**Grill cleaning robot: product brief**

**Who and why**
- Owners of gas and charcoal barbecues hate scrubbing the grate. They want to set a cordless machine on it, press a button and walk away.
- We are a barbecue accessories brand and have the product made under contract.

**What it must do**
- Scrub a level grate all over, corners excepted, without being set up or guided.
- Offer runs of 10, 20 and 30 minutes, and 2.5 hours of scrubbing per charge.
- Work on bars 6.35 mm across with gaps of 10 to 20 mm, at up to 120 °C, without scratching porcelain.
- Refuse to start on a hot grill; stop and sound an alarm if it overheats.
- Let the owner change worn scrubbing parts without tools.

**Limits**
- Turns within a 280 mm circle, moving parts included.
- No taller than 105 mm, to run under a closed hood.
- No heavier than 1.2 kg.
- Takes a 50 N blow against the grill's wall at its outermost point, and a 100 mm drop onto the grate.
- Lives with grease, steam and a damp cloth; it is never immersed.

**Power**
- Rated 7.4 V and 10.5 W at full load, like our other cordless products.
- Charges from our existing adapter: 8.4 V, 0.3 A, barrel plug 3.5 x 1.35 mm, 9.5 mm long.
- Battery to IEC 62133-2.

**Volume and cost**
- 50,000 a year.
- Cost ex works: 38 euros, for a shelf price of 129 euros.

**The maker**
- A contract maker of small domestic appliances. It has pressing, machining, plastic and rubber moulding, welding, printing and assembly lines. Regular suppliers provide castings, extrusions, wire and sintered parts, headed and turned parts, blow mouldings, foams, electronics, motors and cells.

## Design

## What a hot, gappy grate asks

The robot works blind on greasy bars that cover only a quarter to two fifths of the surface (6.35 / 26.35 to 6.35 / 16.35). Four cases size it:

- **Scrubbing:** about 1.0 kg, so 10 N pressing down.
- **Jam:** something catches between the bars and a motor stalls.
- **Wall strike:** 50 N sideways at the outermost point.
- **Drop:** 100 mm onto the grate.

## Scrubbers that are also the wheels

| Layout | For | Against |
|---|---|---|
| Wheels and a separate scrubber | steers well | two wheel motors and a scrubbing motor; the wheels carry weight that should press the bristles |
| Two parallel roller brushes | two motors only | both push along one line, so the robot shuttles on one strip |
| Three brushes, radial | goes any way | each drive is 150 mm long in line; three meeting at the centre need about 320 mm |
| **Three brushes, pinwheel** | goes any way, turns within 252 mm | three motors |

In the pinwheel each axis passes 66.5 mm from the centre, so the motors lie round the centre instead of meeting there. The three pushes point 120 degrees apart. When all brushes turn alike, the robot spins; when one reverses, it travels in a curve. Random reversals and bounces off the walls should then cover the grate without a steering joint, encoders or wall sensors. The cost aim settles that choice.

## Bristles that carry the robot

Steel or brass bristles can scratch porcelain, and 120 °C doesn't demand them. I choose heat-stabilised nylon filament, 0.9 mm thick.

Each brush has a 28 mm hub and reaches 54 mm over the tips, which leaves 12.9 mm of free bristle. At 120 °C I take 700 MPa for the nylon. One end then folds at π² x 700 x 0.0322 / 25.8² = 0.33 N, and a tuft of six at 2.0 N. Filament of 0.7 mm, ten ends to the same hole, would give only 1.2 N, and 0.5 mm, twenty ends, 0.64 N.

The floor pads hang 5.6 mm above the tips. Before they touch, about 31 tufts reach the grate's plane. With 10 mm gaps, 39% of them stand on bars and bear 24 N. With 20 mm gaps it is 24% and 15 N. These are averages; a brush's worst position on the bars has yet to be worked out. Filament of 0.7 mm would bear only 9 N there, which is less than the robot's weight, and the pads might skim the bars. The thicker filament carries the robot down to 700 x 10 / 15 = 467 MPa, which hot bristles have yet to prove. It may be harsher on porcelain.

## Torque and charge

Each brush carries 3.3 N. With friction of 0.45 at 27 mm it needs 0.04 N m. A 20 mm brushed gearmotor, 56:1 and 170 rpm, gives 0.09 N m rated and 0.22 N m at a 1 A limit.

At rated torque the three motors and the logic draw 1.42 A, or 10.5 W. Scrubbing takes 0.26 A per motor. At an assumed duty of 60% that is 0.49 A in all, and a 1400 mAh pack lasts 2.8 hours. Brushes that never pause draw 3 x 0.264 + 0.02 = 0.81 A, which leaves 1.7 hours of the 2.5 asked. The pack must hold 2600 mAh, for 2.6 / 0.81 = 3.2 hours, as cells age and friction may exceed 0.45; its longer cells need a longer well.

## A brush that hits the wall

The brush has no outer support, because a bearing there would strike the wall first. If it hung on the motor's 4 mm shaft, 50 N at 69 mm would bend that shaft at about 550 MPa. So it gets its own bearings:

- A steel spindle runs in two sealed 12 x 21 x 5 bearings, 23.5 mm apart. The blow puts 50 x 97.5 / 23.5 = 207 N on the front one and 157 N on the rear, against about 900 N static.
- The spindle's 9 mm shank sees 50 x 68.3 / 71.6 = 48 MPa; soft C10C yields at about 200 MPa. The drop governs: I estimate 13 N m, or 182 MPa, still to be tested. At the brush's end that means 190 N, and 190 x 97.5 / 23.5 = 790 N on the front bearing; a blow nearer the body may overload it. The bearing's size and the headed steel's yield must be settled before release.
- A loose steel hexagon links motor and spindle, so the motor gives torque and takes no side load.
- The bearing housing sits in the tunnel's end wall and in a bulkhead behind it. An O-ring seals its flange, and the shaft's collar laps over its nose.

A steel plate in floor slots takes the motor's torque. A clamp only holds the gearbox down.

## Changing a brush by hand

Two pointed lugs drive the brush through flared slots. Two barbed prongs click behind a neck inside it. Pressing the button in the brush's end by 3.4 mm squeezes the prongs together, and the brush slides off.

The hub is a sleeve with a core welded into it, because button and spring must be shut inside. Both are then drilled together for 50 tufts.

## Heat, battery and boards

A pack on the floor would lie 9 mm over the grate. I put it under the lid, 65 mm up, between foam cushions. A 4 mm mat covers the floor under the main board and motor cans. The pack is bought with protection board and thermistor, since it has to be certified; two cells suit the adapter.

A thermistor looks at the grate through the floor. Its rate of rise before the start tells a hot grill from a warm one. The controller also reads motor current: it reverses a jammed brush, and after three tries it stops and sounds the alarm.

The motors stand still in the body, so no cable crosses a joint. Motor leads run through combs to keyed plugs. The battery, charging and display leads have slack, so the top shell lifts before they are unplugged.

## Materials and processes

At 50,000 a year, and 150,000 for the drive pieces, tools pay for themselves.

| Pieces | Material | Process | What it asks of the shape |
|---|---|---|---|
| Lower shell, pads, clamps, bearing housings | PA6-GF30 | injection moulding | draft; the shell's housing holes are drilled in line afterwards |
| Brush shaft | PA6-GF30 | moulded over the spindle | parting across both prongs |
| Hub, hub core | PA6-GF30 | injection moulding, weld, drilling | shear joint |
| Release button | PBT-GF30 | injection moulding | flange at the parting |
| Top shell, lid, window | PC | injection moulding | openings over the lid's hooks, so no slides in the lid |
| Bumpers, button cover, port plug | silicone | compression moulding | simple partings |
| Spindle | C10C steel | cold heading, grinding | stepped round form, socket in its end |
| Drive dog | sintered steel | pressing, sintering | constant section |
| Motor plate; badge | galvanised steel; stainless 304 | stamping | even thickness |
| Release spring | stainless 304 | coiling | closed ends |
| Floor mat, cushions | felt, foam | die cutting | flat |
| Boards | FR4 | etched, placed, varnished | sockets masked |

Heading wastes less steel than turning the spindle from bar, which serves the cost aim.

## Assembly and service

1. Fit sensor, pads and mat to the lower shell.
2. Drop in the motors with plates and dogs; screw down the clamps.
3. Build housing, bearings and shaft on the bench. Slide each unit in through its tunnel and drive two screws.
4. Fit the main board, plugs and bumpers.
5. Fit window, display, charging socket and battery inlet to the top shell. Connect its leads, close it and drive six screws from below.
6. Add cushions and battery, then the lid with its one screw.
7. Click on the brushes.

The battery changes with one screw. A shaft unit comes out through its tunnel without opening the body.

## Check against the brief

| Target | Verdict |
|---|---|
| Cover the grate unguided | to be tested |
| 10, 20, 30 minute runs | to be tested: a matter of the controller's software |
| 2.5 h per charge | missed: 2.8 h at 60% duty, only 1.7 h at full duty |
| Bars with 10 to 20 mm gaps at 120 °C | missed: bristles bear 15 N on average at the widest gaps, where 10 N is needed, but the cells aren't safe in a shut hood at that heat |
| No scratches on porcelain | to be tested, above all with filament this thick, and where pads skim |
| Refuse a hot grill; alarm | to be tested |
| Tool-free change of scrubbing parts | met, one button per brush |
| 280 mm circle | met, 252 mm over turning bristles |
| 105 mm height | met, 92 mm |
| 1.2 kg | met, about 1.0 kg |
| 50 N wall strike | to be tested: spindle and bearings pass, moulded walls are unproven |
| 100 mm drop | to be tested, once the front bearing's load is worked out |
| Grease, steam, damp cloth | to be tested; drives sealed, boards varnished, but the shells' seam and the lid have no gasket and may need one |
| 7.4 V, 10.5 W | met |
| Existing adapter | met; a charge takes at least 4.7 h, or 8.7 h with the larger pack |
| IEC 62133-2 | to be tested, by the pack's supplier |
| 50,000 a year | not shown: the processes suit it, but 150 x 50,000 = 7.5 million tufts a year need a tufting machine or supplier, and the maker lists neither |
| 38 euros | not costed, so the parts list must be priced before release; one drive used three times, no encoders and headed spindles serve it |

Two problems weigh most. Bristles that soften below 467 MPa would let the pads skim; the brushes would then need more tufts or stiffer filament. And in a shut hood whose air stays at 120 °C, the mat only buys time: the robot can do no more than stop and call its owner. Cells soaked at that heat can vent and burn. The pack needs cells that, fully charged, do neither in hours at 120 °C, proved by an oven test of the pack in its cushions under the lid. They must still be 3.7 V cells, charged to 4.2 V, to suit the adapter; they may cost more and take more room. The display, switch and motors need ratings for that heat too, and have none yet.

The model below still has the small pack of common cells. I won't release it before safe cells are found that hold 2600 mAh, and the well, battery inlet and lid fit them.

design.py (build123d, millimetres) builds the pieces and their assembly, and ends with product, the parts list, where each made piece names the folder of its shop programs. Its other words: bodies: what moves as one, the first standing still; joins: how the copies of a body hold; joints: a tree, each at 0 in the pose drawn; after: joints that move first; holds_by: the pair that keeps a setting, or hand, or load; stops: copies that meet at the end of a range; followers: pushed along until they touch; rolls: how it runs on the floor; springs: their two ends; cables: drawn only; order: each copy with the way it comes from, and how far; show: about six seconds of the product at work; comes_out: pulls right out; along: threaded on before the wire is fixed; limbs: a latch, tab or flap that bends as part of its piece; yearly: how many are made in a year; spec: the ratings, loads, sizes and flows of such a product; drives: what moves each axis. Part 1 of 2:

FILE: design.py
"""Grill cleaning robot: three roller brushes in a pinwheel carry, drive and scrub under a domed two-part shell."""

import functools
import math

from build123d import *


ON_BASE = (Align.CENTER, Align.CENTER, Align.MIN)

# Brush axes. In a brush's frame x points outward and the brush's free end points to -y.
FIRST_BRUSH = 284
THIRDS = (0, 120, 240)
AXIS_X, AXIS_Z = 66.5, 27
BRUSH_PHASES = (2, -28, -6)

# Body
WALL, FLOOR_T = 2.4, 3
BODY_R, SEAM_Z, UNDER_Z = 98.6, 27, 6
FLOOR_Z = UNDER_Z + FLOOR_T
SKIRT_DRAFT, SKIRT_EDGE = 1, 1.2
LIP_T, LIP_H, LIP_PLAY, LIP_ANGLES = 1.1, 2, 0.25, (-5, 48)  # half lap at the seam
DOME_Z, DOME_R, DOME_DRAFT, SHOULDER_R = 75, 170, 2, 8

# Brush arches
ARCH_R, HOOD_T, ARCH_DRAFT = 27.6, 2, 1.5
ARCH_END_Y, ARCH_NECK_Y, ARCH_NECK = -15.3, -28.5, 2.2
MOUTH_EDGE = [(-15.5, UNDER_Z - 1), (-19.3, 27), (-29.5, 36.5)]
HOOD_PLAY = 0.2
NOTCH_PLAN = [(44.5, -83.5), (48, -73.5), (53.6, -60.5), (61, -45.3), (68.6, -31.2), (74.4, -21.6), (77.8, -17.2), (81, -16), (84.3, -18.2), (86.8, -21.6), (89.2, -25), (92, -26.8)]
NOTCH_SIDE = [(-27.2, 47), (-25.6, 41.2), (-22.6, 37), (-16.8, 32.4), (-10.5, 27.4), (-8.5, 25)]

# Plinth and lid
LOBES = (90, 210, 330)
LOBE_TIP, LOBE_R, WAIST, LOBE_Z, LOBE_DRAFT = 82, 23, 46, 68, 1.5
PLINTH_BLEND, REVEAL = 2, (0.6, 0.4)
LID_Z, LID_R, LID_EDGE = 92, 245, 5
DECK_Z, LEDGE_R, LEDGE_Z, LEDGE_CROWN_R = 75.5, 58, 87.2, 190
LID_HOLE_Y, LID_HOLE_D, LID_BOSS_Z, LID_HOLE_FLOOR = 74, 9.2, 73.4, 2
BADGE_A, BADGE_B, BADGE_T, BADGE_SINK, BADGE_PLAY = 36, 26.5, 0.5, 0.7, 0.3
HOOK_X, HOOK_Y, HOOK_W, HOOK_T, HOOK_BARB, HOOK_LEAD, HOOK_RAMP = 27.6, -3, 14, 1.5, 0.75, 3.6, 30
GATE_FLAT_Z = 91.2  # a flat under the badge keeps the gate's stub clear of it

# Battery well
WELL_W, WELL_L, WELL_Y, WELL_Z, WELL_T = 40, 68, 3.5, 61, 2
INLET, INLET_AT, INLET_Z, INLET_DEPTH, INLET_HOLE = (12.8, 6.8, 16.9), (-5, 31), 52, 6.1, (16.1, 7.1)
PACK_PLUG, PACK_PITCH = (9.6, 4.4, 14), 3
BATTERY_D, BATTERY_W, BATTERY_L, BATTERY_Y, BATTERY_PLAY = 18.8, 37.2, 53, -2.5, 0.3
CUSHION, CUSHION_SQUEEZE, FENCE_H = (30, 44, 5), 1, 2
BATTERY_Z = WELL_Z + CUSHION[2] - CUSHION_SQUEEZE
LID_SEAT_Z = BATTERY_Z + BATTERY_D + CUSHION[2] - CUSHION_SQUEEZE

# Display and start button. u runs along the display board, v up the dome, w out of it.
PANEL_AT, PANEL_TURN = (30, -65.3), 8
WINDOW, WINDOW_U, WINDOW_SINK, WINDOW_T, WINDOW_BEVEL = (24, 15), -6, 0.8, 1.5, 0.5
DIRECTOR_W, DIRECTOR_H, DIRECTOR_INSET = 0.6, 0.4, 0.8  # ridge for the ultrasonic weld
BUTTON_U, BUTTON_D, BUTTON_TOP_D, BUTTON_H = 16.4, 16.6, 14, 1.8
BUTTON_SEAT_D, BUTTON_SEAT_W, BUTTON_SQUEEZE, BUTTON_PLAY = 19.6, -6.2, 0.5, 0.4
PANEL_W, PANEL_ENDS, PANEL_HALF, PANEL_SCREWS = -10.6, (-26, 33.5), 10.5, (-22.4, 29.8)
LCD = (24.4, 16, 5.2)
SWITCH, SWITCH_H, SWITCH_KNOB, SWITCH_TRAVEL = (6, 6, 3.4), 5, 3.5, 0.25
PANEL_SOCKET_AT = (2, 7.4)
PANEL_CORNER, PANEL_HOOD_CORNER = 3, 10  # the larger corner keeps the display board clear of the first hood's end wall

# Charging port
PORT_AT, PORT_TURN, PORT, PORT_SINK = (-78.6, -6), 72, (24.6, 8.6), 1.6
JACK_S, JACK_THREAD, JACK_PITCH, JACK_L, JACK_FLANGE_D, JACK_FLANGE_T = 4.5, 6, 0.75, 10, 8, 0.9
JACK_BORE, JACK_DEPTH, JACK_TERMINAL = 3.7, 8.7, 3  # for a 3.5 x 1.35 x 9.5 barrel plug, whose grip stays above the dome
PORT_FLOOR, TETHER_U, TETHER_D, TETHER_BARB_D, TETHER_SLACK = 1.8, -13, 2.6, 3.8, 6.5

# Bumpers
KNOBS, KNOB_AT, KNOB_D, KNOB_H = (1.5, 41), 100.2, 7, 7.5
STRIP_T, STRIP_H = 3, 4.2
ANCHORS, ANCHOR_W, ANCHOR_HEAD = (KNOBS[0], sum(KNOBS) / 2, KNOBS[1]), 4, (2, 8)

# Brush. Lengths run from the hub's inner face toward its free end.
HUB_Y, HUB_D, HUB_L, HUB_MOUTH_D = -22.5, 28, 69, 17.2
HUB_BORE, HUB_LIP, BORE_DRAFT, GUIDE_DRAFT = 20.1, 1.5, 0.5, 0.6
TUFT_ROWS, TUFTS_IN_ROW, TUFT_FIRST, TUFT_PITCH, TUFT_STEPS = 5, 10, 60, 6, 25
TUFT_D, TUFT_TIP_R, TUFT_TIP_D, TUFT_STRANDS = 2.6, 26.9, 4.4, 6
TUFT_DEPTH, TUFT_GRIP = 2 * TUFT_D, 0.08
CORE_FLANGE, CORE_BORE, CORE_STEP, SLOT_W, SLOT_DEPTH, SLOT_FLARE = 4, 14, 4.5, 3.6, 3.4, (1.3, 0.9)
CORE_GUIDE_D, CORE_GUIDE_END, CORE_NECK_D, CORE_CATCH, CORE_POCKET_D, CORE_END = 13.2, 47, 9, 55, 13.4, 62.6
WELD_GRIP, WELD_L = 0.3, 1.5  # shear joint between hub and core
RELEASE_D, RELEASE_DISH_D = 14.6, 7
RELEASE_BORE, RELEASE_FLANGE_D, RELEASE_FLANGE_T, RELEASE_TRAVEL, RELEASE_NOSE_D = 8.2, 18.6, 1.2, 3.4, 10.8
SPRING_D, SPRING_WIRE, SPRING_FREE, SPRING_COILS = 13, 0.8, 18, 3
SPRING_L = HUB_L - HUB_LIP - RELEASE_FLANGE_T - CORE_CATCH

# Brush shaft, moulded over a steel spindle; lengths as for the brush
SHAFT_TO, SHAFT_PLAY = 32, 0.2
COLLAR_T, COLLAR_RIM, COLLAR_GAP = 1.9, 1.7, 0.5
LUG_R, LUG_H, LUG_POINT, LUG_LAND = 12, 3.2, 1.1, 0.6
PRONG_IN, PRONG_OUT, PRONG_W, BARB_R, BARB_L, PRONG_BEND, LATCH_PLAY = 2.5, 4.35, 4.5, 5.3, 5, 4.5, 0.35
SPINDLE_D, SPINDLE_FLANGE_D, SPINDLE_FLANGE_T, SHANK_D, SHANK_TO, KNURL = 12, 14.4, 1.2, 9, 28.5, (4, 24)
CLIP_GROOVE, CLIP_D, CLIP_T, CLIP_LUG_R, CLIP_MARGIN = 11.5, 14.4, 1, 9, 1.2  # circlip DIN 471
DOG_AF, DOG_L, DOG_PLAY, SOCKET_DEPTH, SOCKET_LEAD = 7.2, 7, 0.2, 7.8, 1.2

# Bearing housing with two 6801 bearings, whose grip is more than the moulded seats scatter; lengths as for the brush
BEARING_D, BEARING_W, BEARING_GRIP, BEARING_SPAN, BEARING_FRONT = 21, 5, 0.1, 23.5, -2.5
SHOULDER_D, SHOULDER_TAPER = 19, 0.25
BEARING_BACK = BEARING_FRONT - BEARING_SPAN - BEARING_W
SPINDLE_TAIL = BEARING_BACK - CLIP_T - 0.1 - CLIP_MARGIN
HOUSING_HOLES, HOUSING_PLAY = (25, 24.5), 0.08  # in end wall and bulkhead
FLANGE_D, FLANGE_T, FLANGE_SCREWS, FLANGE_EAR_D = 32, 2.5, 18.5, 8
SEAL_D, SEAL_CORD, SEAL_GROOVE = 25, 1.5, (1.9, 1.15)
BULKHEAD_Y, BULKHEAD_T, BULKHEAD_R, FLANGE_BOSS_W, FLANGE_BOSS_END = 1, 3, 15, 5.8, -6

# Drive: 20 mm gearmotor with a 4 mm D shaft and 2 x M2.5 at 15
MOTOR_Y, GEARBOX_D, GEARBOX_L, CAN_D, CAN_L = 15, 20, 17, 19.8, 25
MOTOR_BOSS_D, MOTOR_HOLES, MOTOR_THREAD, MOTOR_THREAD_L, TERMINAL_AT = 7, 7.5, 2.5, 4, 6.5
OUTPUT_D, OUTPUT_L, OUTPUT_FLAT, OUTPUT_FLAT_L = 4, 11.5, 1.5, 8
PLATE_W, PLATE_T, PLATE_R, PLATE_SHOULDER = 28, 1.5, 11.2, -3
CLAMP_X, CLAMP_Y, CLAMP_W, CLAMP_T, CLAMP_EAR, CLAMP_NIP = 15.5, 21.5, 8, 2, 3.2, 0.3
SADDLES, RIB_T = ((CLAMP_Y, GEARBOX_D, 2.6), (50, CAN_D, 1.7)), 1.5
COMB_AT, COMB_Z = (36, 44), 36

# Fastenings
BOSS_D, PILOT_D, CLEAR_D = 6.4, 2.4, 3.2
SMALL_BOSS_D, SMALL_PILOT_D = 4.8, 1.8
SHELL_SCREWS, TUBE_D, TUBE_Z, TUBE_SOCKET = ((88.5, 12.5), (58.5, 66)), 9.8, 35, 1.2

# Bottom pads
PAD_RADII, PAD_ANGLES, PAD_CORNER, PAD_T, PAD_SINK = (46, 82), (-2, 54), 9, 1.8, 1.5
PAD_HOLES_R, PAD_HOLES, PAD_PEG_D, PAD_PEG_H, PAD_BOSS_Z = 66, (18, 34), 5.4, 0.8, 16.7
PAD_Z = UNDER_Z + PAD_SINK - PAD_T

# Main board, insulation and sensor
BOARD_TURN, BOARD_Z, BOARD_T, BOARD_SIDE, BOARD_TIP, BOARD_HOLES_R = FIRST_BRUSH - 270, 32, 1.6, 34, 42, 37
MAT_R, MAT_T, MAT_PLAY = 92, 4, 0.6
SENSOR_AT, SENSOR_D, SENSOR_FLANGE_D, SENSOR_H = (39, 6), 6, 8, 9
CONNECTORS = {  # JST series: ways, pitch, socket length, width and height
    "PH2": (2, 2, 5.9, 4.5, 6), "PH6": (6, 2, 13.9, 4.5, 6), "XH2": (2, 2.5, 7.4, 5.75, 7), "XH3": (3, 2.5, 9.9, 5.75, 7), "SH6": (6, 1, 8, 2.9, 4.3)}
SOCKETS = {"motor 1": ("PH2", 0, -28), "motor 2": ("PH2", 25, 12), "motor 3": ("PH2", -25, 12), "sensor": ("PH2", -11, -28),
           "charge": ("XH2", -30, -4), "battery": ("XH3", 11, 28), "display": ("PH6", 16, -28)}
PLUG_PROUD = 2


def tan(angle):
    return math.tan(math.radians(angle))


def polar(radius, angle):
    return radius * math.cos(math.radians(angle)), radius * math.sin(math.radians(angle))


def dome_z(x, y, inset=0):
    """The height of the dome, or of a face that far inside it."""
    return DOME_Z - DOME_R + math.sqrt((DOME_R - inset) ** 2 - x * x - y * y)


def skirt_r(z):
    return BODY_R + (z - SEAM_Z) * tan(SKIRT_DRAFT)


def hub_bore_r(z):
    return HUB_BORE / 2 - (z - CORE_FLANGE) * tan(BORE_DRAFT)


def guide_r(z):
    return CORE_GUIDE_D / 2 - (z - CORE_STEP) * tan(GUIDE_DRAFT)


def on_dome(x, y, turn, depth=0):
    """A plane that touches the dome, square over the point that lies that deep under it."""
    normal = (Vector(x, y, dome_z(x, y, depth)) - DOME_CENTRE).normalized()
    return Plane(DOME_CENTRE + normal * DOME_R, x_dir=Vector(*polar(1, turn + 90)).cross(normal), z_dir=normal)


DOME_CENTRE = Vector(0, 0, DOME_Z - DOME_R)
PANEL = on_dome(*PANEL_AT, PANEL_TURN)
PORT_FRAME = Pos(*PORT_AT) * Rot(0, 0, PORT_TURN)
JACK = on_dome(*tuple((PORT_FRAME * Pos(JACK_S, 0)).position)[:2], PORT_TURN, PORT_SINK / 2)
END_WALL_Y = ARCH_END_Y - (AXIS_Z - UNDER_Z) * tan(ARCH_DRAFT)
FLANGE_SEAT = Pos(0, 0, HUB_Y - END_WALL_Y) * Rot(ARCH_DRAFT, 0, 0)
HUB_FRAME = Pos(AXIS_X, HUB_Y, AXIS_Z) * Rot(90, 0, 0)


# Bodies that several pieces are cut from

def turned(profile):
    """A profile of (radius, z) corners turned about z."""
    with BuildPart() as body:
        with BuildSketch(Plane.XZ):
            Polygon(*profile, align=None)
        revolve(axis=Axis.Z)
    return body.part


def pin(d, start, end, draft=0.5):
    """A boss or core pin along z: d across at its start, narrowing toward its end."""
    return turned([(0, start), (d / 2, start), (d / 2 - abs(end - start) * tan(draft), end), (0, end)])


def rib(length, width, start, end, draft=0.5, corner=0):
    """A block along z: length x width at its start, narrowing toward its end."""
    with BuildPart() as body:
        with BuildSketch(Plane.XY.offset(start)):
            RectangleRounded(length, width, corner) if corner else Rectangle(length, width)
        extrude(amount=end - start, taper=draft)
    return body.part


def thrice(body, first=0):
    """Three of a feature, one for each brush."""
    return [body.transformed(rotate=(0, 0, first + third)) for third in THIRDS]


def crown(apex, radius, reach=100, foot=20):
    """All that lies under a spherical crown."""
    height = lambda r: apex - radius + math.sqrt(radius ** 2 - r * r)
    with BuildPart() as body:
        with BuildSketch(Plane.XZ):
            with BuildLine():
                ThreePointArc((0, apex), (reach / 2, height(reach / 2)), (reach, height(reach)))
                Polyline((reach, height(reach)), (reach, foot), (0, foot), (0, apex))
            make_face()
        revolve(axis=Axis.Z)
    return body.part


def dome_crown(inset):
    return crown(DOME_Z - inset, DOME_R - inset)


def lid_crown(inset):
    return crown(LID_Z - inset, LID_R - inset)


def panel_crown(inset):
    """The dome as a plane that touches it has it."""
    return crown(-inset, DOME_R - inset, 45, -30)


@functools.cache
def dome(inset=0):
    """The top shell's dome with its shoulder, from the seam up."""
    with BuildPart() as body:
        with BuildSketch(Plane.XZ) as section:
            Polygon((0, SEAM_Z), (BODY_R - inset, SEAM_Z), (BODY_R - inset - 60 * tan(DOME_DRAFT), SEAM_Z + 60), (0, SEAM_Z + 60), align=None)
            with Locations((0, DOME_Z - DOME_R)):
                Circle(DOME_R - inset, mode=Mode.INTERSECT)
            fillet(section.vertices().sort_by(Axis.Y)[-2], SHOULDER_R - inset)
        revolve(axis=Axis.Z)
    return body.part


@functools.cache
def lobed(inset=0, foot=45):
    """The three-lobed column that plinth and lid share, with its draft."""
    centre = LOBE_TIP - LOBE_R
    hollow = (centre ** 2 + WAIST ** 2 - centre * WAIST - LOBE_R ** 2) / (2 * LOBE_R - 2 * WAIST + centre)
    grow = (LOBE_Z - foot) * tan(LOBE_DRAFT) - inset

    def blend(lobe, side):
        start = Vector(*polar(centre, lobe))
        return start + (Vector(*polar(WAIST + hollow, lobe + 60 * side)) - start).normalized() * (LOBE_R + grow)

    with BuildPart() as body:
        with BuildSketch(Plane.XY.offset(foot)):
            with BuildLine():
                for lobe in LOBES:
                    ThreePointArc(blend(lobe, -1), polar(LOBE_TIP + grow, lobe), blend(lobe, 1))
                    ThreePointArc(blend(lobe, 1), polar(WAIST + grow, lobe + 60), blend(lobe + 120, -1))
            make_face()
        extrude(amount=LID_Z + 3 - foot, taper=LOBE_DRAFT)
    return body.part


@functools.cache
def under_lid(drop=0):
    """All that lies under the lid's seam: flat between the ledges, falling with the crown toward the lobes."""
    apex = DECK_Z + LID_R - math.sqrt(LID_R ** 2 - LEDGE_R ** 2)
    with BuildPart() as body:
        add(crown(apex - drop, LID_R))
        split(bisect_by=Plane.XY.offset(DECK_Z - drop), keep=Keep.BOTTOM)
    return body.part


def end_wall(grow):
    return Plane((0, ARCH_END_Y + grow, UNDER_Z), z_dir=(0, 1, tan(ARCH_DRAFT)))


@functools.cache
def arch(grow=0):
    """A brush's tunnel, open below and at its mouth; it necks in behind the last tufts."""
    side = [(ARCH_R + grow, -2 * BODY_R), (ARCH_R + grow, ARCH_NECK_Y), (ARCH_R + grow - ARCH_NECK, ARCH_END_Y + 4)]
    with BuildPart() as body:
        with BuildSketch(Plane.XY.offset(AXIS_Z)):
            Polygon((AXIS_X, side[0][1]), *[(AXIS_X + r, y) for r, y in side], (AXIS_X, side[-1][1]), align=None)
        revolve(axis=Axis((AXIS_X, 0, AXIS_Z), (0, -1, 0)), revolution_arc=180)
        with BuildSketch(Plane.XY.offset(AXIS_Z)):
            Polygon(*[(AXIS_X + r, y) for r, y in side], *[(AXIS_X - r, y) for r, y in side[::-1]], align=None)
        with BuildSketch():
            flare = AXIS_Z * tan(ARCH_DRAFT)
            Polygon(*[(AXIS_X + r + flare, y) for r, y in side], *[(AXIS_X - r - flare, y) for r, y in side[::-1]], align=None)
        loft(ruled=True)
        split(bisect_by=end_wall(grow), keep=Keep.BOTTOM)
    return body.part


def skirt(inset, start, end):
    return turned([(0, start), (skirt_r(start) - inset, start), (skirt_r(end) - inset, end), (0, end)])


def pad_outline(grow=0):
    with BuildSketch() as outline:
        with BuildLine():
            inner, outer = [[polar(r, a) for a in (PAD_ANGLES[0], sum(PAD_ANGLES) / 2, PAD_ANGLES[1])] for r in PAD_RADII]
            ThreePointArc(*inner)
            ThreePointArc(*outer)
            Line(inner[0], outer[0])
            Line(inner[2], outer[2])
        make_face()
        fillet(outline.vertices(), PAD_CORNER)
        if grow:
            offset(amount=grow)
    return outline.sketch


def board_outline():
    with BuildSketch() as outline:
        RegularPolygon(BOARD_SIDE, 3, major_radius=False, rotation=90)
        RegularPolygon(BOARD_TIP, 3, major_radius=False, rotation=-90, mode=Mode.INTERSECT)
        fillet(outline.vertices(), 3)
    return outline.sketch


# Lower shell, in the first brush's frame

def along_axis(d, start, end):
    """A round bar on a brush's axis, from one y to another."""
    with BuildPart() as bar:
        with BuildSketch(Plane.XZ.offset(-start)):
            with Locations((AXIS_X, AXIS_Z)):
                Circle(d / 2)
        extrude(amount=start - end)
    return bar.part


def upright(width, start, end):
    """A wall across a brush's axis, from one y to another, that stands on the floor and is round above the axis."""
    foot = FLOOR_Z - 0.5
    half = width / 2 + (AXIS_Z - foot) * tan(1)
    with BuildPart() as wall:
        with BuildSketch(Plane.XZ.offset(-start)):
            with BuildLine():
                ThreePointArc((-width / 2, AXIS_Z), (0, AXIS_Z + width / 2), (width / 2, AXIS_Z))
                Polyline((width / 2, AXIS_Z), (half, foot), (-half, foot), (-width / 2, AXIS_Z))
            make_face()
        extrude(amount=start - end)
        with Locations((0, (start + end) / 2)):
            add(rib(2 * width, end - start, foot, AXIS_Z + width), mode=Mode.INTERSECT)
    return wall.part


def housing_holes():
    """Diameter, place along the end wall and depth of the holes for a bearing housing and its screws."""
    reach = BULKHEAD_Y + BULKHEAD_T - END_WALL_Y
    return [(HOUSING_HOLES[1], AXIS_X, reach), (HOUSING_HOLES[0], AXIS_X, 5), *[(PILOT_D, AXIS_X + side * FLANGE_SCREWS, FLANGE_BOSS_END + 1 - END_WALL_Y) for side in (-1, 1)]]


@functools.cache
def underside_hollows():
    """What one third of the lower shell has hollowed from below: tunnel, mouth, pockets, screw tubes and pad recess."""
    with BuildPart() as hollow:
        add(arch())
        with BuildSketch(Plane.YZ.offset(AXIS_X + ARCH_R - 6)):
            Polygon(*MOUTH_EDGE, (-60, MOUTH_EDGE[-1][1] + 1), (-60, MOUTH_EDGE[0][1]), align=None)
        extrude(amount=20)
        with Locations(*[(AXIS_X + side * FLANGE_SCREWS, (ARCH_END_Y + FLANGE_BOSS_END) / 2) for side in (-1, 1)]):
            add(rib(FLANGE_BOSS_W - 2.2, FLANGE_BOSS_END - ARCH_END_Y - 3.6, UNDER_Z - 1, AXIS_Z - FLANGE_BOSS_W / 2, 1))
        with Locations(*SHELL_SCREWS):
            add(pin(TUBE_D - 2.8, UNDER_Z - 1, TUBE_Z - TUBE_SOCKET - 2))
        with Locations(polar(BOARD_HOLES_R, 60)):
            add(pin(4.2, UNDER_Z - 1, BOARD_Z - 10.5))
        with BuildSketch(Plane.XY.offset(UNDER_Z - 1)):
            add(pad_outline(0.2))
        extrude(amount=1 + PAD_SINK)
        with Locations(*[polar(PAD_HOLES_R, a) for a in PAD_HOLES]):
            add(pin(PAD_PEG_D + 0.25, UNDER_Z, UNDER_Z + PAD_SINK + PAD_PEG_H))
            add(pin(PILOT_D + 0.1, UNDER_Z, PAD_BOSS_Z - 0.8))
    return hollow.part


@functools.cache
def tub():
    """The lower shell's outer body: the skirt up to the seam, and the hoods that rise out of it."""
    with BuildPart() as body:
        Cylinder(2 * BODY_R, SEAM_Z, align=ON_BASE)
        add(thrice(arch(HOOD_T)))
        with BuildPart(mode=Mode.INTERSECT) as drum:
            add(skirt(0, UNDER_Z, AXIS_Z + ARCH_R + 5))
            fillet(drum.edges().sort_by(Axis.Z)[0], SKIRT_EDGE)
    return body.part


def drive_mounts():
    """What stands on one third of the floor: the box that carries the bearing housing, plate slots, saddles, bosses, tubes and the cable comb."""
    foot = FLOOR_Z - 0.5
    with BuildPart() as mounts:
        with Locations((AXIS_X, 0)):
            add(upright(FLANGE_D + 1, ARCH_END_Y + 0.5, ARCH_END_Y + HOOD_T + 1.2))
            add(upright(2 * BULKHEAD_R, BULKHEAD_Y - BULKHEAD_T / 2, BULKHEAD_Y + BULKHEAD_T / 2))
        with Locations((AXIS_X, BULKHEAD_Y)):
            add(rib(2 * FLANGE_SCREWS + 2.2, BULKHEAD_T - 0.6, foot, AXIS_Z - 1))
        for side in (-1, 1):
            with Locations((AXIS_X + side * FLANGE_SCREWS, 0)):
                add(upright(FLANGE_BOSS_W, ARCH_END_Y + 0.7, FLANGE_BOSS_END))
                with Locations((0, (FLANGE_BOSS_END - 1 + BULKHEAD_Y) / 2)):
                    add(rib(RIB_T + 0.4, BULKHEAD_Y - FLANGE_BOSS_END + 1, foot, AXIS_Z - 2))
            with Locations((AXIS_X + side * (PLATE_W / 2 - 0.6), MOTOR_Y - PLATE_T / 2)):
                add(rib(4.8, 5, foot, AXIS_Z + PLATE_SHOULDER - 1))
            with Locations((AXIS_X + side * CLAMP_X, CLAMP_Y)):
                add(pin(BOSS_D + 0.2, foot, AXIS_Z - CLAMP_NIP))
        with Locations((AXIS_X, MOTOR_Y - PLATE_T / 2)):
            add(rib(PLATE_W + 0.6, PLATE_T + 0.55, AXIS_Z + PLATE_SHOULDER, FLOOR_Z), mode=Mode.SUBTRACT)
        for y, d, thickness in SADDLES:
            with BuildPart():
                with Locations((AXIS_X, y)):
                    add(rib(d + 1.6, thickness, foot, AXIS_Z - 4))
                add(along_axis(d, y - 2, y + 2), mode=Mode.SUBTRACT)
        with Locations(*SHELL_SCREWS):
            add(pin(TUBE_D, foot, TUBE_Z))
        with Locations(*[polar(PAD_HOLES_R, a) for a in PAD_HOLES]):
            add(pin(BOSS_D + 1, foot, PAD_BOSS_Z))
        with Locations(polar(BOARD_HOLES_R, 60)):
            add(pin(BOSS_D + 0.8, foot, BOARD_Z))
        with Locations(Pos(*COMB_AT) * Rot(0, 0, -45)):
            add(rib(10, RIB_T + 0.3, foot, COMB_Z))
            add(rib(RIB_T + 0.2, 8, foot, COMB_Z - 8))
            add(rib(2, 4, COMB_Z + 1, COMB_Z - 7), mode=Mode.SUBTRACT)
    return mounts.part


def floor_holes():
    """The holes that one third of the lower shell has from above."""
    with BuildPart() as holes:
        with Locations((AXIS_X - CLAMP_X, CLAMP_Y), (AXIS_X + CLAMP_X, CLAMP_Y)):
            add(pin(PILOT_D + 0.1, AXIS_Z + 1, FLOOR_Z + 1, 0.25))
        with Locations(*SHELL_SCREWS):
            add(turned([(0, TUBE_Z + 1), (BOSS_D / 2 + 0.5, TUBE_Z + 1), (BOSS_D / 2 + 0.15, TUBE_Z - TUBE_SOCKET), (CLEAR_D / 2, TUBE_Z - TUBE_SOCKET),
                        (CLEAR_D / 2, TUBE_Z - TUBE_SOCKET - 2), (0, TUBE_Z - TUBE_SOCKET - 2)]))
        with Locations(polar(BOARD_HOLES_R, 60)):
            add(pin(PILOT_D + 0.1, BOARD_Z + 1, BOARD_Z - 8.8))
    return holes.part


def bumper_slots():
    with BuildPart() as slots:
        for angle in ANCHORS:
            with Locations(Rot(0, 0, angle) * Pos(BODY_R - 1, 0)):
                add(rib(6, ANCHOR_W + 0.3, SEAM_Z + LIP_H + 1, SEAM_Z - STRIP_H, 1))
    return slots.part


@functools.cache
def lower_moulding():
    with BuildPart() as shell:
        add(tub())
        # Lip of the seam, between the hoods
        with BuildSketch(Plane.XZ.rotated((0, 0, LIP_ANGLES[0]))):
            lip = BODY_R - WALL + LIP_T
            Polygon((lip - 3, SEAM_Z), (lip, SEAM_Z), (lip - 0.1, SEAM_Z + LIP_H), (lip - 3, SEAM_Z + LIP_H), align=None)
        add(thrice(revolve(axis=Axis.Z, revolution_arc=LIP_ANGLES[1] - LIP_ANGLES[0], mode=Mode.PRIVATE)))
        with BuildPart(mode=Mode.SUBTRACT):
            add(skirt(WALL, FLOOR_Z, SEAM_Z + LIP_H + 1))
            add(thrice(arch(HOOD_T)), mode=Mode.SUBTRACT)
            add(thrice(Pos(BODY_R - 3, ARCH_END_Y - 10) * rib(10, 20 + 2 * HOOD_T, FLOOR_Z - 1, SEAM_Z, ARCH_DRAFT)), mode=Mode.SUBTRACT)
        add(thrice(drive_mounts()))
        with Locations(SENSOR_AT):
            add(pin(SENSOR_D + 0.25, FLOOR_Z + 1, UNDER_Z), mode=Mode.SUBTRACT)
        for feature in (underside_hollows(), floor_holes(), bumper_slots()):
            add(thrice(feature), mode=Mode.SUBTRACT)
    return shell.part


@functools.cache
def make_lower_shell():
    with BuildPart() as shell:
        add(lower_moulding())
        # Holes for the bearing housings and their screws, drilled in line through end wall and bulkhead
        for d, x, depth in housing_holes():
            add(thrice(Pos(x - AXIS_X, 0) * along_axis(d, END_WALL_Y - 1, END_WALL_Y + depth)), mode=Mode.SUBTRACT)
    return shell.part


# Top shell

def well(grow, start, end, draft=1.5):
    """The battery well, WELL_W x WELL_L on its floor."""
    flare = 2 * (start - WELL_Z) * tan(draft) + 2 * grow
    return Pos(0, WELL_Y) * rib(WELL_W + flare, WELL_L + flare, start, end, draft, 4 + grow)


def cushion_fence(start, end):
    """Four low ribs round a loose cushion"""
    with BuildPart() as fence:
        for side in (-1, 1):
            with Locations((side * (CUSHION[0] / 2 + 1.1), BATTERY_Y)):
                add(rib(1.7, 10, start, end))
            with Locations((0, BATTERY_Y + side * (CUSHION[1] / 2 + 1.1))):
                add(rib(10, 1.7, start, end))
    return fence.part


def port_pocket(grow, depth):
    """The oblong seat of the charging plug, down to that depth under the dome."""
    with BuildPart() as pocket:
        for rise in (-12, 12):
            with BuildSketch(Plane(PORT_FRAME).offset(dome_z(*PORT_AT) + rise)):
                SlotOverall(PORT[0] + 2 * (grow + rise * tan(1)), PORT[1] + 2 * (grow + rise * tan(1)))
        loft(ruled=True)
        add(dome_crown(depth), mode=Mode.SUBTRACT)
    return pocket.part


@functools.cache
def top_body():
    """The top shell's outer body: dome, plinth and deck, with all that is sunk into them from above."""
    with BuildPart() as body:
        add(lobed())
        add(under_lid(), mode=Mode.INTERSECT)
        add(dome())
        foot = [e for e in body.edges() if all(abs((e @ t - DOME_CENTRE).length - DOME_R) < 0.01 and math.hypot((e @ t).X, (e @ t).Y) < LOBE_TIP + 2
                                               for t in (0, 0.5, 1))]
        fillet(foot, PLINTH_BLEND)
        with Locations((0, LID_HOLE_Y)):
            add(pin(BOSS_D + 0.2, LID_BOSS_Z - 4.2, LID_BOSS_Z, 1))
            add(pin(PILOT_D + 0.1, LID_BOSS_Z + 1, LID_BOSS_Z - 8.3), mode=Mode.SUBTRACT)
        with BuildPart(mode=Mode.SUBTRACT):
            add(well(0, DECK_Z + 1, WELL_Z))
            # Ribs that hold the battery at its sides and ends
            with Locations((0, BATTERY_Y)):
                with GridLocations(BATTERY_W + 2 * BATTERY_PLAY + 3.4, BATTERY_L / 2, 2, 2):
                    add(rib(3.4, 1.4, WELL_Z, WELL_Z + BATTERY_D * 0.75), mode=Mode.SUBTRACT)
                for side, length in ((-1, 3.2), (1, 5)):
                    with Locations(*[(x * BATTERY_D * 0.85, side * (BATTERY_L / 2 + BATTERY_PLAY + length / 2)) for x in (-1, 1)]):
                        add(rib(1.4, length, WELL_Z, WELL_Z + BATTERY_D * 0.75), mode=Mode.SUBTRACT)
        add(cushion_fence(WELL_Z - 0.5, WELL_Z + FENCE_H))
        add(port_pocket(0, PORT_SINK), mode=Mode.SUBTRACT)
        # Reveal under the lid's rim
        with BuildPart(mode=Mode.SUBTRACT):
            add(lobed(-1))
            add(lobed(REVEAL[0]), mode=Mode.SUBTRACT)
            add(under_lid(-0.5), mode=Mode.INTERSECT)
            add(under_lid(REVEAL[1]), mode=Mode.SUBTRACT)
        # Bevel round the window
        with BuildPart(mode=Mode.SUBTRACT):
            with Locations(PANEL.location * Pos(WINDOW_U, 0)):
                add(rib(*WINDOW, -6, 1, 0, 0.8))
            add(dome_crown(WINDOW_BEVEL + 0.1), mode=Mode.SUBTRACT)
        chamfer([e for e in body.edges() if abs((e @ 0.5 - DOME_CENTRE).length - DOME_R) < 0.01
                 and (e @ 0.5 - PANEL.from_local_coords((WINDOW_U, 0))).length < math.hypot(*WINDOW) / 2 and abs(PANEL.to_local_coords(e @ 0.5).Y) < WINDOW[1] / 2 + 0.1], WINDOW_BEVEL)
    return body.part


def hood_notch():
    """The cut-out of the top shell round a hood, in its brush's frame."""
    with BuildPart() as notch:
        with BuildSketch(Plane.XY.offset(55)):
            with BuildLine():
                Spline(*NOTCH_PLAN)
                Polyline(NOTCH_PLAN[-1], (104, -30), (104, -100), (50, -100), NOTCH_PLAN[0])
            make_face()
        extrude(amount=30, dir=(0, -tan(2), 1), both=True)
        with BuildSketch(Plane.YZ.offset(88)):
            with BuildLine():
                Spline(*NOTCH_SIDE)
                Polyline(NOTCH_SIDE[-1], (-40, NOTCH_SIDE[-1][1]), (-40, NOTCH_SIDE[0][1]), NOTCH_SIDE[0])
            make_face()
        extrude(amount=14)
        add(arch(HOOD_T + HOOD_PLAY))
    return notch.part


def panel_openings():
    """Window and button hole, in the display board's frame."""
    with BuildPart() as openings:
        with Locations((WINDOW_U, 0)):
            add(rib(*WINDOW, -6, 1, 0, 0.8))
        with Locations((BUTTON_U, 0)):
            add(pin(BUTTON_D, -6, 1, 0))
    return openings.part


def port_holes():
    """The holes for the charging jack and the plug's tether, in the jack's frame."""
    with BuildPart() as holes:
        for u, d in ((0, JACK_THREAD + 0.2), (TETHER_U, TETHER_D)):
            with Locations((u, 0)):
                add(pin(d, -6, -1, 0))
    return holes.part


@functools.cache
def make_top_shell():
    with BuildPart() as shell:
        add(top_body())
        with BuildPart(mode=Mode.SUBTRACT):
            add(lobed(WALL))
            add(under_lid(WALL), mode=Mode.INTERSECT)
            add(dome(WALL))
            add(pin(2 * (BODY_R - WALL + LIP_T + LIP_PLAY), SEAM_Z, SEAM_Z + LIP_H + LIP_PLAY, 3))
            with BuildPart(mode=Mode.SUBTRACT):
                add(well(WELL_T, DECK_Z, WELL_Z - WELL_T))
                add(port_pocket(1.6, PORT_SINK + PORT_FLOOR))
                with Locations((0, LID_HOLE_Y)):
                    add(pin(BOSS_D, LID_BOSS_Z, LID_BOSS_Z - 10))
                # Screw bosses
                for third in THIRDS:
                    with Locations(Rot(0, 0, FIRST_BRUSH + third)):
                        with Locations(*SHELL_SCREWS):
                            add(pin(BOSS_D + 0.2, TUBE_Z + 18, TUBE_Z - TUBE_SOCKET))
        # Rim that locates the lid at the lobes
        with BuildPart():
            add(lobed(WALL + 0.2))
            add(lobed(WALL + 1.5), mode=Mode.SUBTRACT)
            add(under_lid(-1.8), mode=Mode.INTERSECT)
            add(under_lid(0.5), mode=Mode.SUBTRACT)
            add(pin(2 * LOBE_TIP - 28, DECK_Z + 5, 40, 1), mode=Mode.SUBTRACT)
        for third in THIRDS:
            with Locations(Rot(0, 0, FIRST_BRUSH + third)):
                add(hood_notch(), mode=Mode.SUBTRACT)
                with Locations(*SHELL_SCREWS):
                    add(pin(PILOT_D + 0.15, TUBE_Z - TUBE_SOCKET - 1, TUBE_Z + 11, 0.25), mode=Mode.SUBTRACT)
        with Locations(PANEL.location):
            add(panel_openings(), mode=Mode.SUBTRACT)
        with Locations(JACK.location):
            add(port_holes(), mode=Mode.SUBTRACT)
        with Locations(*[(side * (HOOK_X - 1.4), HOOK_Y) for side in (-1, 1)]):
            add(rib(3, HOOK_W + 0.8, DECK_Z - WALL - 0.1, DECK_Z + 1, 1), mode=Mode.SUBTRACT)
        with Locations(INLET_AT):
            add(rib(*INLET_HOLE, WELL_Z - WELL_T - 0.1, WELL_Z + 1), mode=Mode.SUBTRACT)
    return shell.part


# Lid and badge

def oval(grow):
    with BuildPart() as column:
        with BuildSketch(Plane.XY.offset(DECK_Z)):
            Ellipse(BADGE_A + grow, BADGE_B + grow)
        extrude(amount=20)
    return column.part


def ledge_disc(inset):
    """The disc whose edge stands out of the lid's three hollow sides as the grip ledges."""
    rim = LEDGE_R - 0.2 - inset
    with BuildPart() as disc:
        with BuildSketch(Plane.XZ) as section:
            Polygon((0, DECK_Z - 1), (rim, DECK_Z - 1), (rim - 20 * tan(2), DECK_Z + 19), (0, DECK_Z + 19), align=None)
            with Locations((0, LEDGE_Z - LEDGE_CROWN_R)):
                Circle(LEDGE_CROWN_R - inset, mode=Mode.INTERSECT)
            if not inset:
                fillet(section.vertices().sort_by(Axis.Y)[-2], 1.4)
        revolve(axis=Axis.Z)
    return disc.part


def lid_cap(inset):
    with BuildPart() as cap:
        add(lobed(inset))
        add(lid_crown(inset), mode=Mode.INTERSECT)
        fillet(cap.faces().filter_by(GeomType.SPHERE)[0].outer_wire().edges(), LID_EDGE - inset)
    return cap.part


HOOK_CATCH = (HOOK_X + 0.1, DECK_Z - WALL - 0.05)


def hook_windows():
    """The openings over the hooks' barbs, which the badge covers. Their floors are the ramps by which the lid pulls off once its screw is out."""
    with BuildPart() as window:
        for z, wide in ((HOOK_CATCH[1] - 1.5, 0), (LID_Z + 1, 0.5)):
            with BuildSketch(Plane.XY.offset(z)):
                with Locations((HOOK_X + 1, HOOK_Y)):
                    Rectangle(2 + wide, HOOK_W + 0.6 + wide)
        loft(ruled=True)
        split(bisect_by=Plane((HOOK_CATCH[0], 0, HOOK_CATCH[1]), z_dir=(tan(HOOK_RAMP), 0, 1)), keep=Keep.TOP)
        mirror(about=Plane.YZ)
    return window.part


def hooks():
    barb, catch = HOOK_CATCH[0] + HOOK_BARB, HOOK_CATCH[1]
    with BuildPart() as arm:
        with BuildSketch(Plane.XZ.offset(-HOOK_Y)):
            Polygon((HOOK_X - HOOK_T - 0.5, LID_Z - 3), (HOOK_X - HOOK_T + 0.2, catch - HOOK_LEAD), (HOOK_X - 0.3, catch - HOOK_LEAD),
                    (barb, catch - 1), (barb + 0.4, LID_Z - 3), align=None)
        extrude(amount=HOOK_W, both=True)
        with Locations((HOOK_X, HOOK_Y)):
            add(rib(10, HOOK_W + 0.3, LID_Z, catch - HOOK_LEAD - 1), mode=Mode.INTERSECT)
        add(lid_crown(WALL - 0.5), mode=Mode.INTERSECT)
        mirror(about=Plane.YZ)
    return arm.part


@functools.cache
def lid_body():
    """The lid's outer body, with all that is sunk into it from above, before it is cut off at the seam."""
    with BuildPart() as body:
        add(lid_cap(0))
        add(ledge_disc(0))
        with BuildPart(mode=Mode.SUBTRACT):
            add(oval(BADGE_PLAY))
            add(lid_crown(BADGE_SINK), mode=Mode.SUBTRACT)
        split(bisect_by=Plane.XY.offset(GATE_FLAT_Z), keep=Keep.BOTTOM)
        with Locations((0, LID_HOLE_Y)):
            add(pin(LID_HOLE_D + 0.2, LID_Z - 5, LID_BOSS_Z + LID_HOLE_FLOOR, 1), mode=Mode.SUBTRACT)
    return body.part


@functools.cache
def lid_room():
    with BuildPart() as room:
        add(lid_cap(WALL))
        with Locations((0, LID_HOLE_Y)):
            add(pin(LID_HOLE_D + 3.6, LID_Z, LID_BOSS_Z, 1), mode=Mode.SUBTRACT)
            with Locations((0, 5)):
                add(rib(LID_HOLE_D - 1, 6, LID_Z, LID_BOSS_Z, 1), mode=Mode.SUBTRACT)
        split(bisect_by=Plane.XY.offset(LID_SEAT_Z), keep=Keep.BOTTOM)  # a flat that backs all of the upper cushion
        add(cushion_fence(LID_Z, LID_SEAT_Z - FENCE_H), mode=Mode.SUBTRACT)
        # The ledges are cored from below
        with BuildPart():
            add(ledge_disc(2))
            add(pin(2 * WAIST + 4, DECK_Z - 2, LID_Z, -2), mode=Mode.SUBTRACT)
            add(lobed(-2), mode=Mode.SUBTRACT)
        with Locations((0, LID_HOLE_Y)):
            add(pin(CLEAR_D + 0.05, LID_BOSS_Z - 1, LID_BOSS_Z + LID_HOLE_FLOOR))
    return room.part


@functools.cache
def make_lid():
    with BuildPart() as lid:
        add(lid_body())
        add(under_lid(), mode=Mode.SUBTRACT)
        add(lid_room(), mode=Mode.SUBTRACT)
        add(hooks())
        add(hook_windows(), mode=Mode.SUBTRACT)
    return lid.part


def make_badge():
    with BuildPart() as badge:
        add(oval(0))
        add(lid_crown(BADGE_SINK - BADGE_T), mode=Mode.INTERSECT)
        add(lid_crown(BADGE_SINK), mode=Mode.SUBTRACT)
    return badge.part


# Fittings of the shells

def energy_director():
    """A ridge round the window's frame, which melts into the dome as they are welded; drawn as moulded."""
    length, width = PANEL_ENDS[1] - PANEL_ENDS[0] - 2 * DIRECTOR_INSET, 2 * (PANEL_HALF - DIRECTOR_INSET) + 1
    with BuildPart() as ridge:
        with Locations((sum(PANEL_ENDS) / 2, 0)):
            add(rib(length, width, 0, PANEL_W, 0, 6))
            add(rib(length - 2 * DIRECTOR_W, width - 2 * DIRECTOR_W, 0, PANEL_W, 0, 6 - DIRECTOR_W), mode=Mode.SUBTRACT)
        add(panel_crown(WALL - DIRECTOR_H), mode=Mode.INTERSECT)
        add(panel_crown(WALL + 0.5), mode=Mode.SUBTRACT)
        chamfer([e for e in ridge.edges() if abs((e @ 0.5 + Vector(0, 0, DOME_R)).length - (DOME_R - WALL + DIRECTOR_H)) < 0.01], DIRECTOR_W * 0.35)
    return ridge.part


def make_window():
    """The pane, on a frame that is welded under the dome and carries the button's seat and the display board."""
    with BuildPart() as window:
        # Frame, seat and bosses
        with Locations((sum(PANEL_ENDS) / 2, 0)):
            add(rib(PANEL_ENDS[1] - PANEL_ENDS[0], 2 * PANEL_HALF + 1, 0, PANEL_W, 1, 7))
        add(panel_crown(WALL + WINDOW_T), mode=Mode.SUBTRACT)
        with Locations((BUTTON_U, 0)):
            add(pin(BUTTON_SEAT_D, 0, BUTTON_SEAT_W, 1))
        with Locations(*[(u, 0) for u in PANEL_SCREWS]):
            add(pin(SMALL_BOSS_D + 0.3, 0, PANEL_W, 1))
        add(panel_crown(WALL), mode=Mode.INTERSECT)
        add(energy_director())
        with BuildPart():
            with Locations((WINDOW_U, 0)):
                add(rib(WINDOW[0] - 0.1, WINDOW[1] - 0.1, -6, 1, 1, 0.8))
            add(panel_crown(WINDOW_SINK), mode=Mode.INTERSECT)
            add(panel_crown(WALL + 0.5), mode=Mode.SUBTRACT)
        with Locations((BUTTON_U, 0)):
            add(pin(BUTTON_D + 0.1, BUTTON_SEAT_W - 1, 0), mode=Mode.SUBTRACT)
        with Locations(*[(u, 0) for u in PANEL_SCREWS]):
            add(pin(SMALL_PILOT_D + 0.1, PANEL_W - 1, 0), mode=Mode.SUBTRACT)
    return window.part


def make_button_cover():
    cap, seat, post, foot = BUTTON_D / 2 - 0.3, BUTTON_SEAT_D / 2 - 0.2, PANEL_W + SWITCH_H + BUTTON_PLAY, PANEL_W - BUTTON_SQUEEZE
    with BuildPart() as cover:
        with BuildSketch(Plane.XZ) as section:
            with BuildLine():
                ThreePointArc((0, BUTTON_H), (BUTTON_TOP_D / 4, BUTTON_H - 0.1), (BUTTON_TOP_D / 2, BUTTON_H - 0.4))
                Polyline((BUTTON_TOP_D / 2, BUTTON_H - 0.4), (cap, -0.8), (cap, -4), (cap - 0.8, -4.2), (cap + 0.2, BUTTON_SEAT_W), (seat, BUTTON_SEAT_W), (seat, foot),
                         (seat - 1.5, foot), (seat - 1.6, BUTTON_SEAT_W - 0.9), (cap - 1.7, -4.4), (cap - 2.2, -0.6), (2.6, -0.6), (2.2, post), (0, post), (0, BUTTON_H))
            make_face()
            fillet(section.vertices().sort_by(Axis.Y)[-2], 1)
        revolve(axis=Axis.Z)
    return cover.part


def make_port_plug():
    """The flap, in the jack's frame."""
    rebate = PORT_SINK - JACK_FLANGE_T
    barb = dome_z(TETHER_U, 0, PORT_SINK + PORT_FLOOR) - DOME_Z - TETHER_SLACK
    with BuildPart() as plug:
        add(JACK.to_local_coords(port_pocket(-0.2, PORT_SINK)))
        add(panel_crown(-0.4), mode=Mode.INTERSECT)
        fillet(max(plug.faces().filter_by(GeomType.SPHERE), key=lambda f: f.center().Z).outer_wire().edges(), 0.5)
        # Rebate over the jack's flange, peg that stops its bore, and barbed tether with the tail that it is drawn in by
        add(rib(JACK_FLANGE_D + 0.4, 2 * PORT[1], -rebate, -2 * PORT_SINK, 0), mode=Mode.SUBTRACT)
        add(pin(JACK_BORE + 0.6, -rebate + 0.2, -rebate - 1.3, 1))
        with Locations((TETHER_U, 0)):
            stem = TETHER_D / 2 - 0.1
            add(turned([(0, -PORT_SINK), (stem, -PORT_SINK), (stem, barb), (TETHER_BARB_D / 2, barb), (TETHER_BARB_D / 2, barb - 0.8), (stem - 0.1, barb - 3), (stem - 0.2, barb - 7), (0, barb - 7)]))
    return plug.part


def make_bumper():
    with BuildPart() as bumper:
        with BuildSketch(Plane.XZ.rotated((0, 0, KNOBS[0]))) as section:
            Polygon((BODY_R, SEAM_Z - STRIP_H), (BODY_R + STRIP_T, SEAM_Z - STRIP_H), (BODY_R + STRIP_T, SEAM_Z), (BODY_R, SEAM_Z), align=None)
            fillet(section.vertices().group_by(Axis.X)[-1], 0.9)
        revolve(axis=Axis.Z, revolution_arc=KNOBS[1] - KNOBS[0])
        with BuildPart() as knobs:
            with Locations(*[(*polar(KNOB_AT, a), SEAM_Z - KNOB_H) for a in KNOBS]):
                Cylinder(KNOB_D / 2, KNOB_H, align=ON_BASE)
            fillet(knobs.edges().filter_by(GeomType.CIRCLE), 0.7)
            Cylinder(BODY_R, SEAM_Z + 1, align=ON_BASE, mode=Mode.SUBTRACT)
        # Anchors that drop into the skirt's slots
        with BuildSketch(Plane.XY.offset(SEAM_Z - STRIP_H)):
            for angle in ANCHORS:
                with Locations(Rot(0, 0, angle)):
                    with Locations((BODY_R - 1, 0)):
                        Rectangle(4, ANCHOR_W)
                    with Locations((BODY_R - WALL - 0.2 - ANCHOR_HEAD[0] / 2, 0)):
                        RectangleRounded(*ANCHOR_HEAD, 0.6)
        extrude(amount=STRIP_H)
    return bumper.part

def make_pad():
    """A heat shield under each motor. It lies all but flush in the floor, so that the brushes carry the robot."""
    with BuildPart() as pad:
        with BuildSketch():
            add(pad_outline())
        extrude(amount=PAD_T)
        draft(pad.faces().filter_by(Plane.XY, reverse=True), Plane.XY.offset(PAD_T), -2)
        fillet(pad.faces().sort_by(Axis.Z)[0].outer_wire().edges(), 0.8)
        with Locations(*[polar(PAD_HOLES_R, a) for a in PAD_HOLES]):
            add(pin(PAD_PEG_D, PAD_T, PAD_T + PAD_PEG_H))
            add(turned([(0, 0), (2.9, 0), (2.85, 0.1), (CLEAR_D / 2, 0.1 + 2.85 - CLEAR_D / 2), (CLEAR_D / 2 - 0.03, PAD_T + PAD_PEG_H), (0, PAD_T + PAD_PEG_H)]), mode=Mode.SUBTRACT)
    return pad.part


def make_insulation():
    """A mat over the whole floor, under the board and the motors, in the first brush's frame."""
    corner, far = (Align.MIN, Align.MAX), 2 * BODY_R
    with BuildPart() as mat:
        with BuildSketch():
            Circle(MAT_R)
            for third in THIRDS:
                with Locations(Rot(0, 0, third)):
                    with Locations((AXIS_X - ARCH_R - HOOD_T - 2 * MAT_PLAY, ARCH_END_Y + HOOD_T + MAT_PLAY)):
                        Rectangle(far, far, align=corner, mode=Mode.SUBTRACT)
                    with Locations((AXIS_X - FLANGE_SCREWS - FLANGE_BOSS_W / 2 - 2 * MAT_PLAY, CLAMP_Y + BOSS_D / 2 + MAT_PLAY)):
                        Rectangle(far, CLAMP_Y - ARCH_END_Y + BOSS_D, align=corner, mode=Mode.SUBTRACT)
                    with Locations((AXIS_X - CAN_D / 2 - 3 * MAT_PLAY, SADDLES[1][0] + 2)):
                        Rectangle(2 * CAN_D, 4, align=corner, mode=Mode.SUBTRACT)
                    with Locations(SHELL_SCREWS[1]):
                        Circle(TUBE_D, mode=Mode.SUBTRACT)
            with Locations(SENSOR_AT):
                with Locations((SENSOR_FLANGE_D / 2, 0)):
                    SlotCenterToCenter(SENSOR_FLANGE_D, SENSOR_FLANGE_D + 2 * MAT_PLAY, mode=Mode.SUBTRACT)
            for third in THIRDS:
                for at, d in ((polar(PAD_HOLES_R, PAD_HOLES[1]), BOSS_D + 1), (polar(BOARD_HOLES_R, 60), BOSS_D + 0.8), (COMB_AT, 10)):
                    with Locations(Rot(0, 0, third) * Pos(*at)):
                        Circle(d / 2 + MAT_PLAY, mode=Mode.SUBTRACT)
        extrude(amount=MAT_T)
    return mat.part


def make_cushion():
    with BuildPart() as cushion:
        with BuildSketch():
            RectangleRounded(*CUSHION[:2], 3)
        extrude(amount=CUSHION[2])
    return cushion.part


# Drive

def make_motor_plate():
    with BuildPart() as plate:
        with BuildSketch() as outline:
            with Locations((0, FLOOR_Z - AXIS_Z)):
                RectangleRounded(PLATE_W, AXIS_Z - FLOOR_Z + PLATE_SHOULDER, 1.5, align=(Align.CENTER, Align.MIN))
            Circle(PLATE_R)
            fillet([v for v in outline.vertices() if abs(v.Y - PLATE_SHOULDER) < 0.01 and abs(v.X) < PLATE_R], 0.8)
            Circle(MOTOR_BOSS_D / 2 + 0.1, mode=Mode.SUBTRACT)
            with Locations((-MOTOR_HOLES, 0), (MOTOR_HOLES, 0)):
                Circle(MOTOR_THREAD / 2 + 0.1, mode=Mode.SUBTRACT)
        extrude(amount=PLATE_T)
    return plate.part


def clamp_body():
    """The clamp's outer body, about the middle between its screws."""
    with BuildPart() as body:
        Cylinder(GEARBOX_D / 2 + CLAMP_T, 2 * CLAMP_W, rotation=(90, 0, 0))
        add(rib(2 * CLAMP_X, CLAMP_W, 0, GEARBOX_D, 1), mode=Mode.INTERSECT)
        with BuildSketch():
            SlotCenterToCenter(2 * CLAMP_X, CLAMP_W)
        extrude(amount=CLAMP_EAR, taper=1)
    return body.part


def make_motor_clamp():
    """A strap over the gearbox. Its ears stand CLAMP_NIP over their bosses, so that the screws draw it tight."""
    with BuildPart() as clamp:
        add(clamp_body())
        Cylinder(GEARBOX_D / 2, 2 * CLAMP_W, rotation=(90, 0, 0), mode=Mode.SUBTRACT)
        with Locations((-CLAMP_X, 0), (CLAMP_X, 0)):
            add(pin(CLEAR_D + 0.1, 0, CLAMP_EAR + 1), mode=Mode.SUBTRACT)
    return clamp.part


def d_section(play):
    with BuildSketch() as section:
        Circle(OUTPUT_D / 2 + play)
        with Locations((0, OUTPUT_FLAT + play)):
            Rectangle(OUTPUT_D, 2, align=(Align.CENTER, Align.MIN), mode=Mode.SUBTRACT)
    return section.sketch


def make_gearmotor():
    back = -GEARBOX_L - CAN_L
    with BuildPart() as motor:
        add(turned([(OUTPUT_D / 2 + 0.03, 2), (MOTOR_BOSS_D / 2, 2), (MOTOR_BOSS_D / 2, 0), (GEARBOX_D / 2 - 0.3, 0), (GEARBOX_D / 2, -0.3), (GEARBOX_D / 2, -GEARBOX_L),
                    (CAN_D / 2 - 1, -GEARBOX_L), (CAN_D / 2, -GEARBOX_L - 1), (CAN_D / 2, back + 0.5), (CAN_D / 2 - 0.5, back), (3.2, back), (3.2, back - 1.5), (0, back - 1.5),
                    (0, -8), (OUTPUT_D / 2 + 0.03, -8)]))
        with Locations((0, -TERMINAL_AT, back - 1.5), (0, TERMINAL_AT, back - 1.5)):
            Box(2, 0.5, 3)
        with Locations((-MOTOR_HOLES, 0), (MOTOR_HOLES, 0)):
            Cylinder(MOTOR_THREAD / 2, 2 * MOTOR_THREAD_L, mode=Mode.SUBTRACT)
    return motor.part


def make_motor_output():
    with BuildPart() as output:
        with BuildSketch(Plane.XY.offset(-8)):
            Circle(OUTPUT_D / 2)
        extrude(amount=8 + OUTPUT_L - OUTPUT_FLAT_L)
        with BuildSketch(Plane.XY.offset(OUTPUT_L - OUTPUT_FLAT_L)):
            add(d_section(0))
        extrude(amount=OUTPUT_FLAT_L)
        chamfer(output.faces().sort_by(Axis.Z)[-1].edges(), 0.3)
    return output.part


def make_bearing_outer():
    return turned([(9.5, 0), (BEARING_D / 2 - 0.3, 0), (BEARING_D / 2, 0.3), (BEARING_D / 2, BEARING_W - 0.3), (BEARING_D / 2 - 0.3, BEARING_W), (9.5, BEARING_W),
                   (9.5, BEARING_W - 0.2), (7.5, BEARING_W - 0.2), (7.5, 0.2), (9.5, 0.2)])


def make_bearing_inner():
    return turned([(SPINDLE_D / 2, 0), (7.45, 0), (7.45, BEARING_W), (SPINDLE_D / 2, BEARING_W)])


def flange_outline():
    """A round flange with two ears, joined by their common tangents."""
    big, small = FLANGE_D / 2, FLANGE_EAR_D / 2
    angle = math.degrees(math.acos((big - small) / FLANGE_SCREWS))
    (bx, by), (sx, sy) = polar(big, angle), polar(small, angle)
    with BuildSketch() as outline:
        with BuildLine():
            for side in (-1, 1):
                ear, rim = Vector(FLANGE_SCREWS + sx, sy) * side, Vector(bx, by) * side
                ThreePointArc((ear.X, -ear.Y), (side * (FLANGE_SCREWS + small), 0), ear)
                Line(ear, rim)
                ThreePointArc(rim, (0, side * big), (-rim.X, rim.Y))
                Line((-rim.X, rim.Y), (-ear.X, ear.Y))
        make_face()
    return outline.sketch


def make_bearing_housing():
    """A flanged tube with a bearing pressed into each end. The flange leans with the end wall, and squeezes an O-ring against it."""
    wall, bulkhead = FLANGE_SEAT.position.Z, HUB_Y - BULKHEAD_Y + BULKHEAD_T / 2
    front, rear = [(d - HOUSING_PLAY) / 2 for d in HOUSING_HOLES]
    seat, shoulder = (BEARING_D - BEARING_GRIP) / 2, SHOULDER_D / 2

    def tube(z, chamfer=0):
        """The tube tapers, and so fits both the end wall and the bulkhead."""
        return front + (front - rear) * (z - wall) / (wall - bulkhead) - chamfer, z

    with BuildPart() as housing:
        with BuildSketch(Plane.XY.offset(wall - 1)):
            add(flange_outline())
        extrude(amount=1 + FLANGE_T, taper=1)
        split(bisect_by=Plane(FLANGE_SEAT), keep=Keep.TOP)
        with Locations(FLANGE_SEAT):
            add(pin(SEAL_D + 2 * SEAL_GROOVE[0], 0, SEAL_GROOVE[1], 2), mode=Mode.SUBTRACT)
        add(turned([(0, BEARING_FRONT), (front, BEARING_FRONT), tube(wall + FLANGE_T), tube(BEARING_BACK + 0.8), tube(BEARING_BACK, 0.4), (0, BEARING_BACK)]))
        add(turned([(0, BEARING_FRONT), (seat + 0.3, BEARING_FRONT), (seat, BEARING_FRONT - 0.3), (seat, BEARING_FRONT - BEARING_W), (shoulder, BEARING_FRONT - BEARING_W),
                    (shoulder + SHOULDER_TAPER, BEARING_BACK + BEARING_W), (seat, BEARING_BACK + BEARING_W), (seat, BEARING_BACK + 0.3), (seat + 0.3, BEARING_BACK), (0, BEARING_BACK)]), mode=Mode.SUBTRACT)
        with Locations((-FLANGE_SCREWS, 0), (FLANGE_SCREWS, 0)):
            add(pin(CLEAR_D + 0.1, wall + FLANGE_T + 1, wall - 1), mode=Mode.SUBTRACT)
    return housing.part


def make_seal():
    with BuildPart() as seal:
        Torus((SEAL_D + SEAL_CORD) / 2, SEAL_CORD / 2)
    return seal.part


def make_clip():
    with BuildPart() as clip:
        with BuildSketch():
            with Locations((-0.35, 0)):
                Circle(CLIP_D / 2)
            with Locations((CLIP_LUG_R - 2, 0)):
                RectangleRounded(3.4, 7.4, 1.4)
            Circle(CLIP_GROOVE / 2, mode=Mode.SUBTRACT)
            Rectangle(CLIP_D, 1, align=(Align.MIN, Align.CENTER), mode=Mode.SUBTRACT)
            with Locations((CLIP_LUG_R - 1.9, -2.1), (CLIP_LUG_R - 1.9, 2.1)):
                Circle(0.75, mode=Mode.SUBTRACT)
        extrude(amount=CLIP_T)
    return clip.part


def make_drive_dog():
    """A steel hexagon on the motor's flat. It floats in the spindle's socket, so that the motor gives torque and takes no side load."""
    with BuildPart() as dog:
        with BuildSketch():
            RegularPolygon(DOG_AF / 2, 6, major_radius=False)
            add(d_section(0.015), mode=Mode.SUBTRACT)
        extrude(amount=DOG_L)
    return dog.part


def spindle_profile(stock=0):
    """The spindle as it is headed, with that much stock on its journal."""
    journal, flange = SPINDLE_D / 2 + stock, BEARING_FRONT + SPINDLE_FLANGE_T
    return [(0, SPINDLE_TAIL), (journal - 0.4, SPINDLE_TAIL), (journal, SPINDLE_TAIL + 0.5), (journal, BEARING_FRONT), (SPINDLE_FLANGE_D / 2, BEARING_FRONT), (SPINDLE_FLANGE_D / 2, flange),
            (SHANK_D / 2 + 0.9, flange), (SHANK_D / 2, flange + 2), (SHANK_D / 2, SHANK_TO - 0.5), (SHANK_D / 2 - 0.5, SHANK_TO), (0, SHANK_TO)]
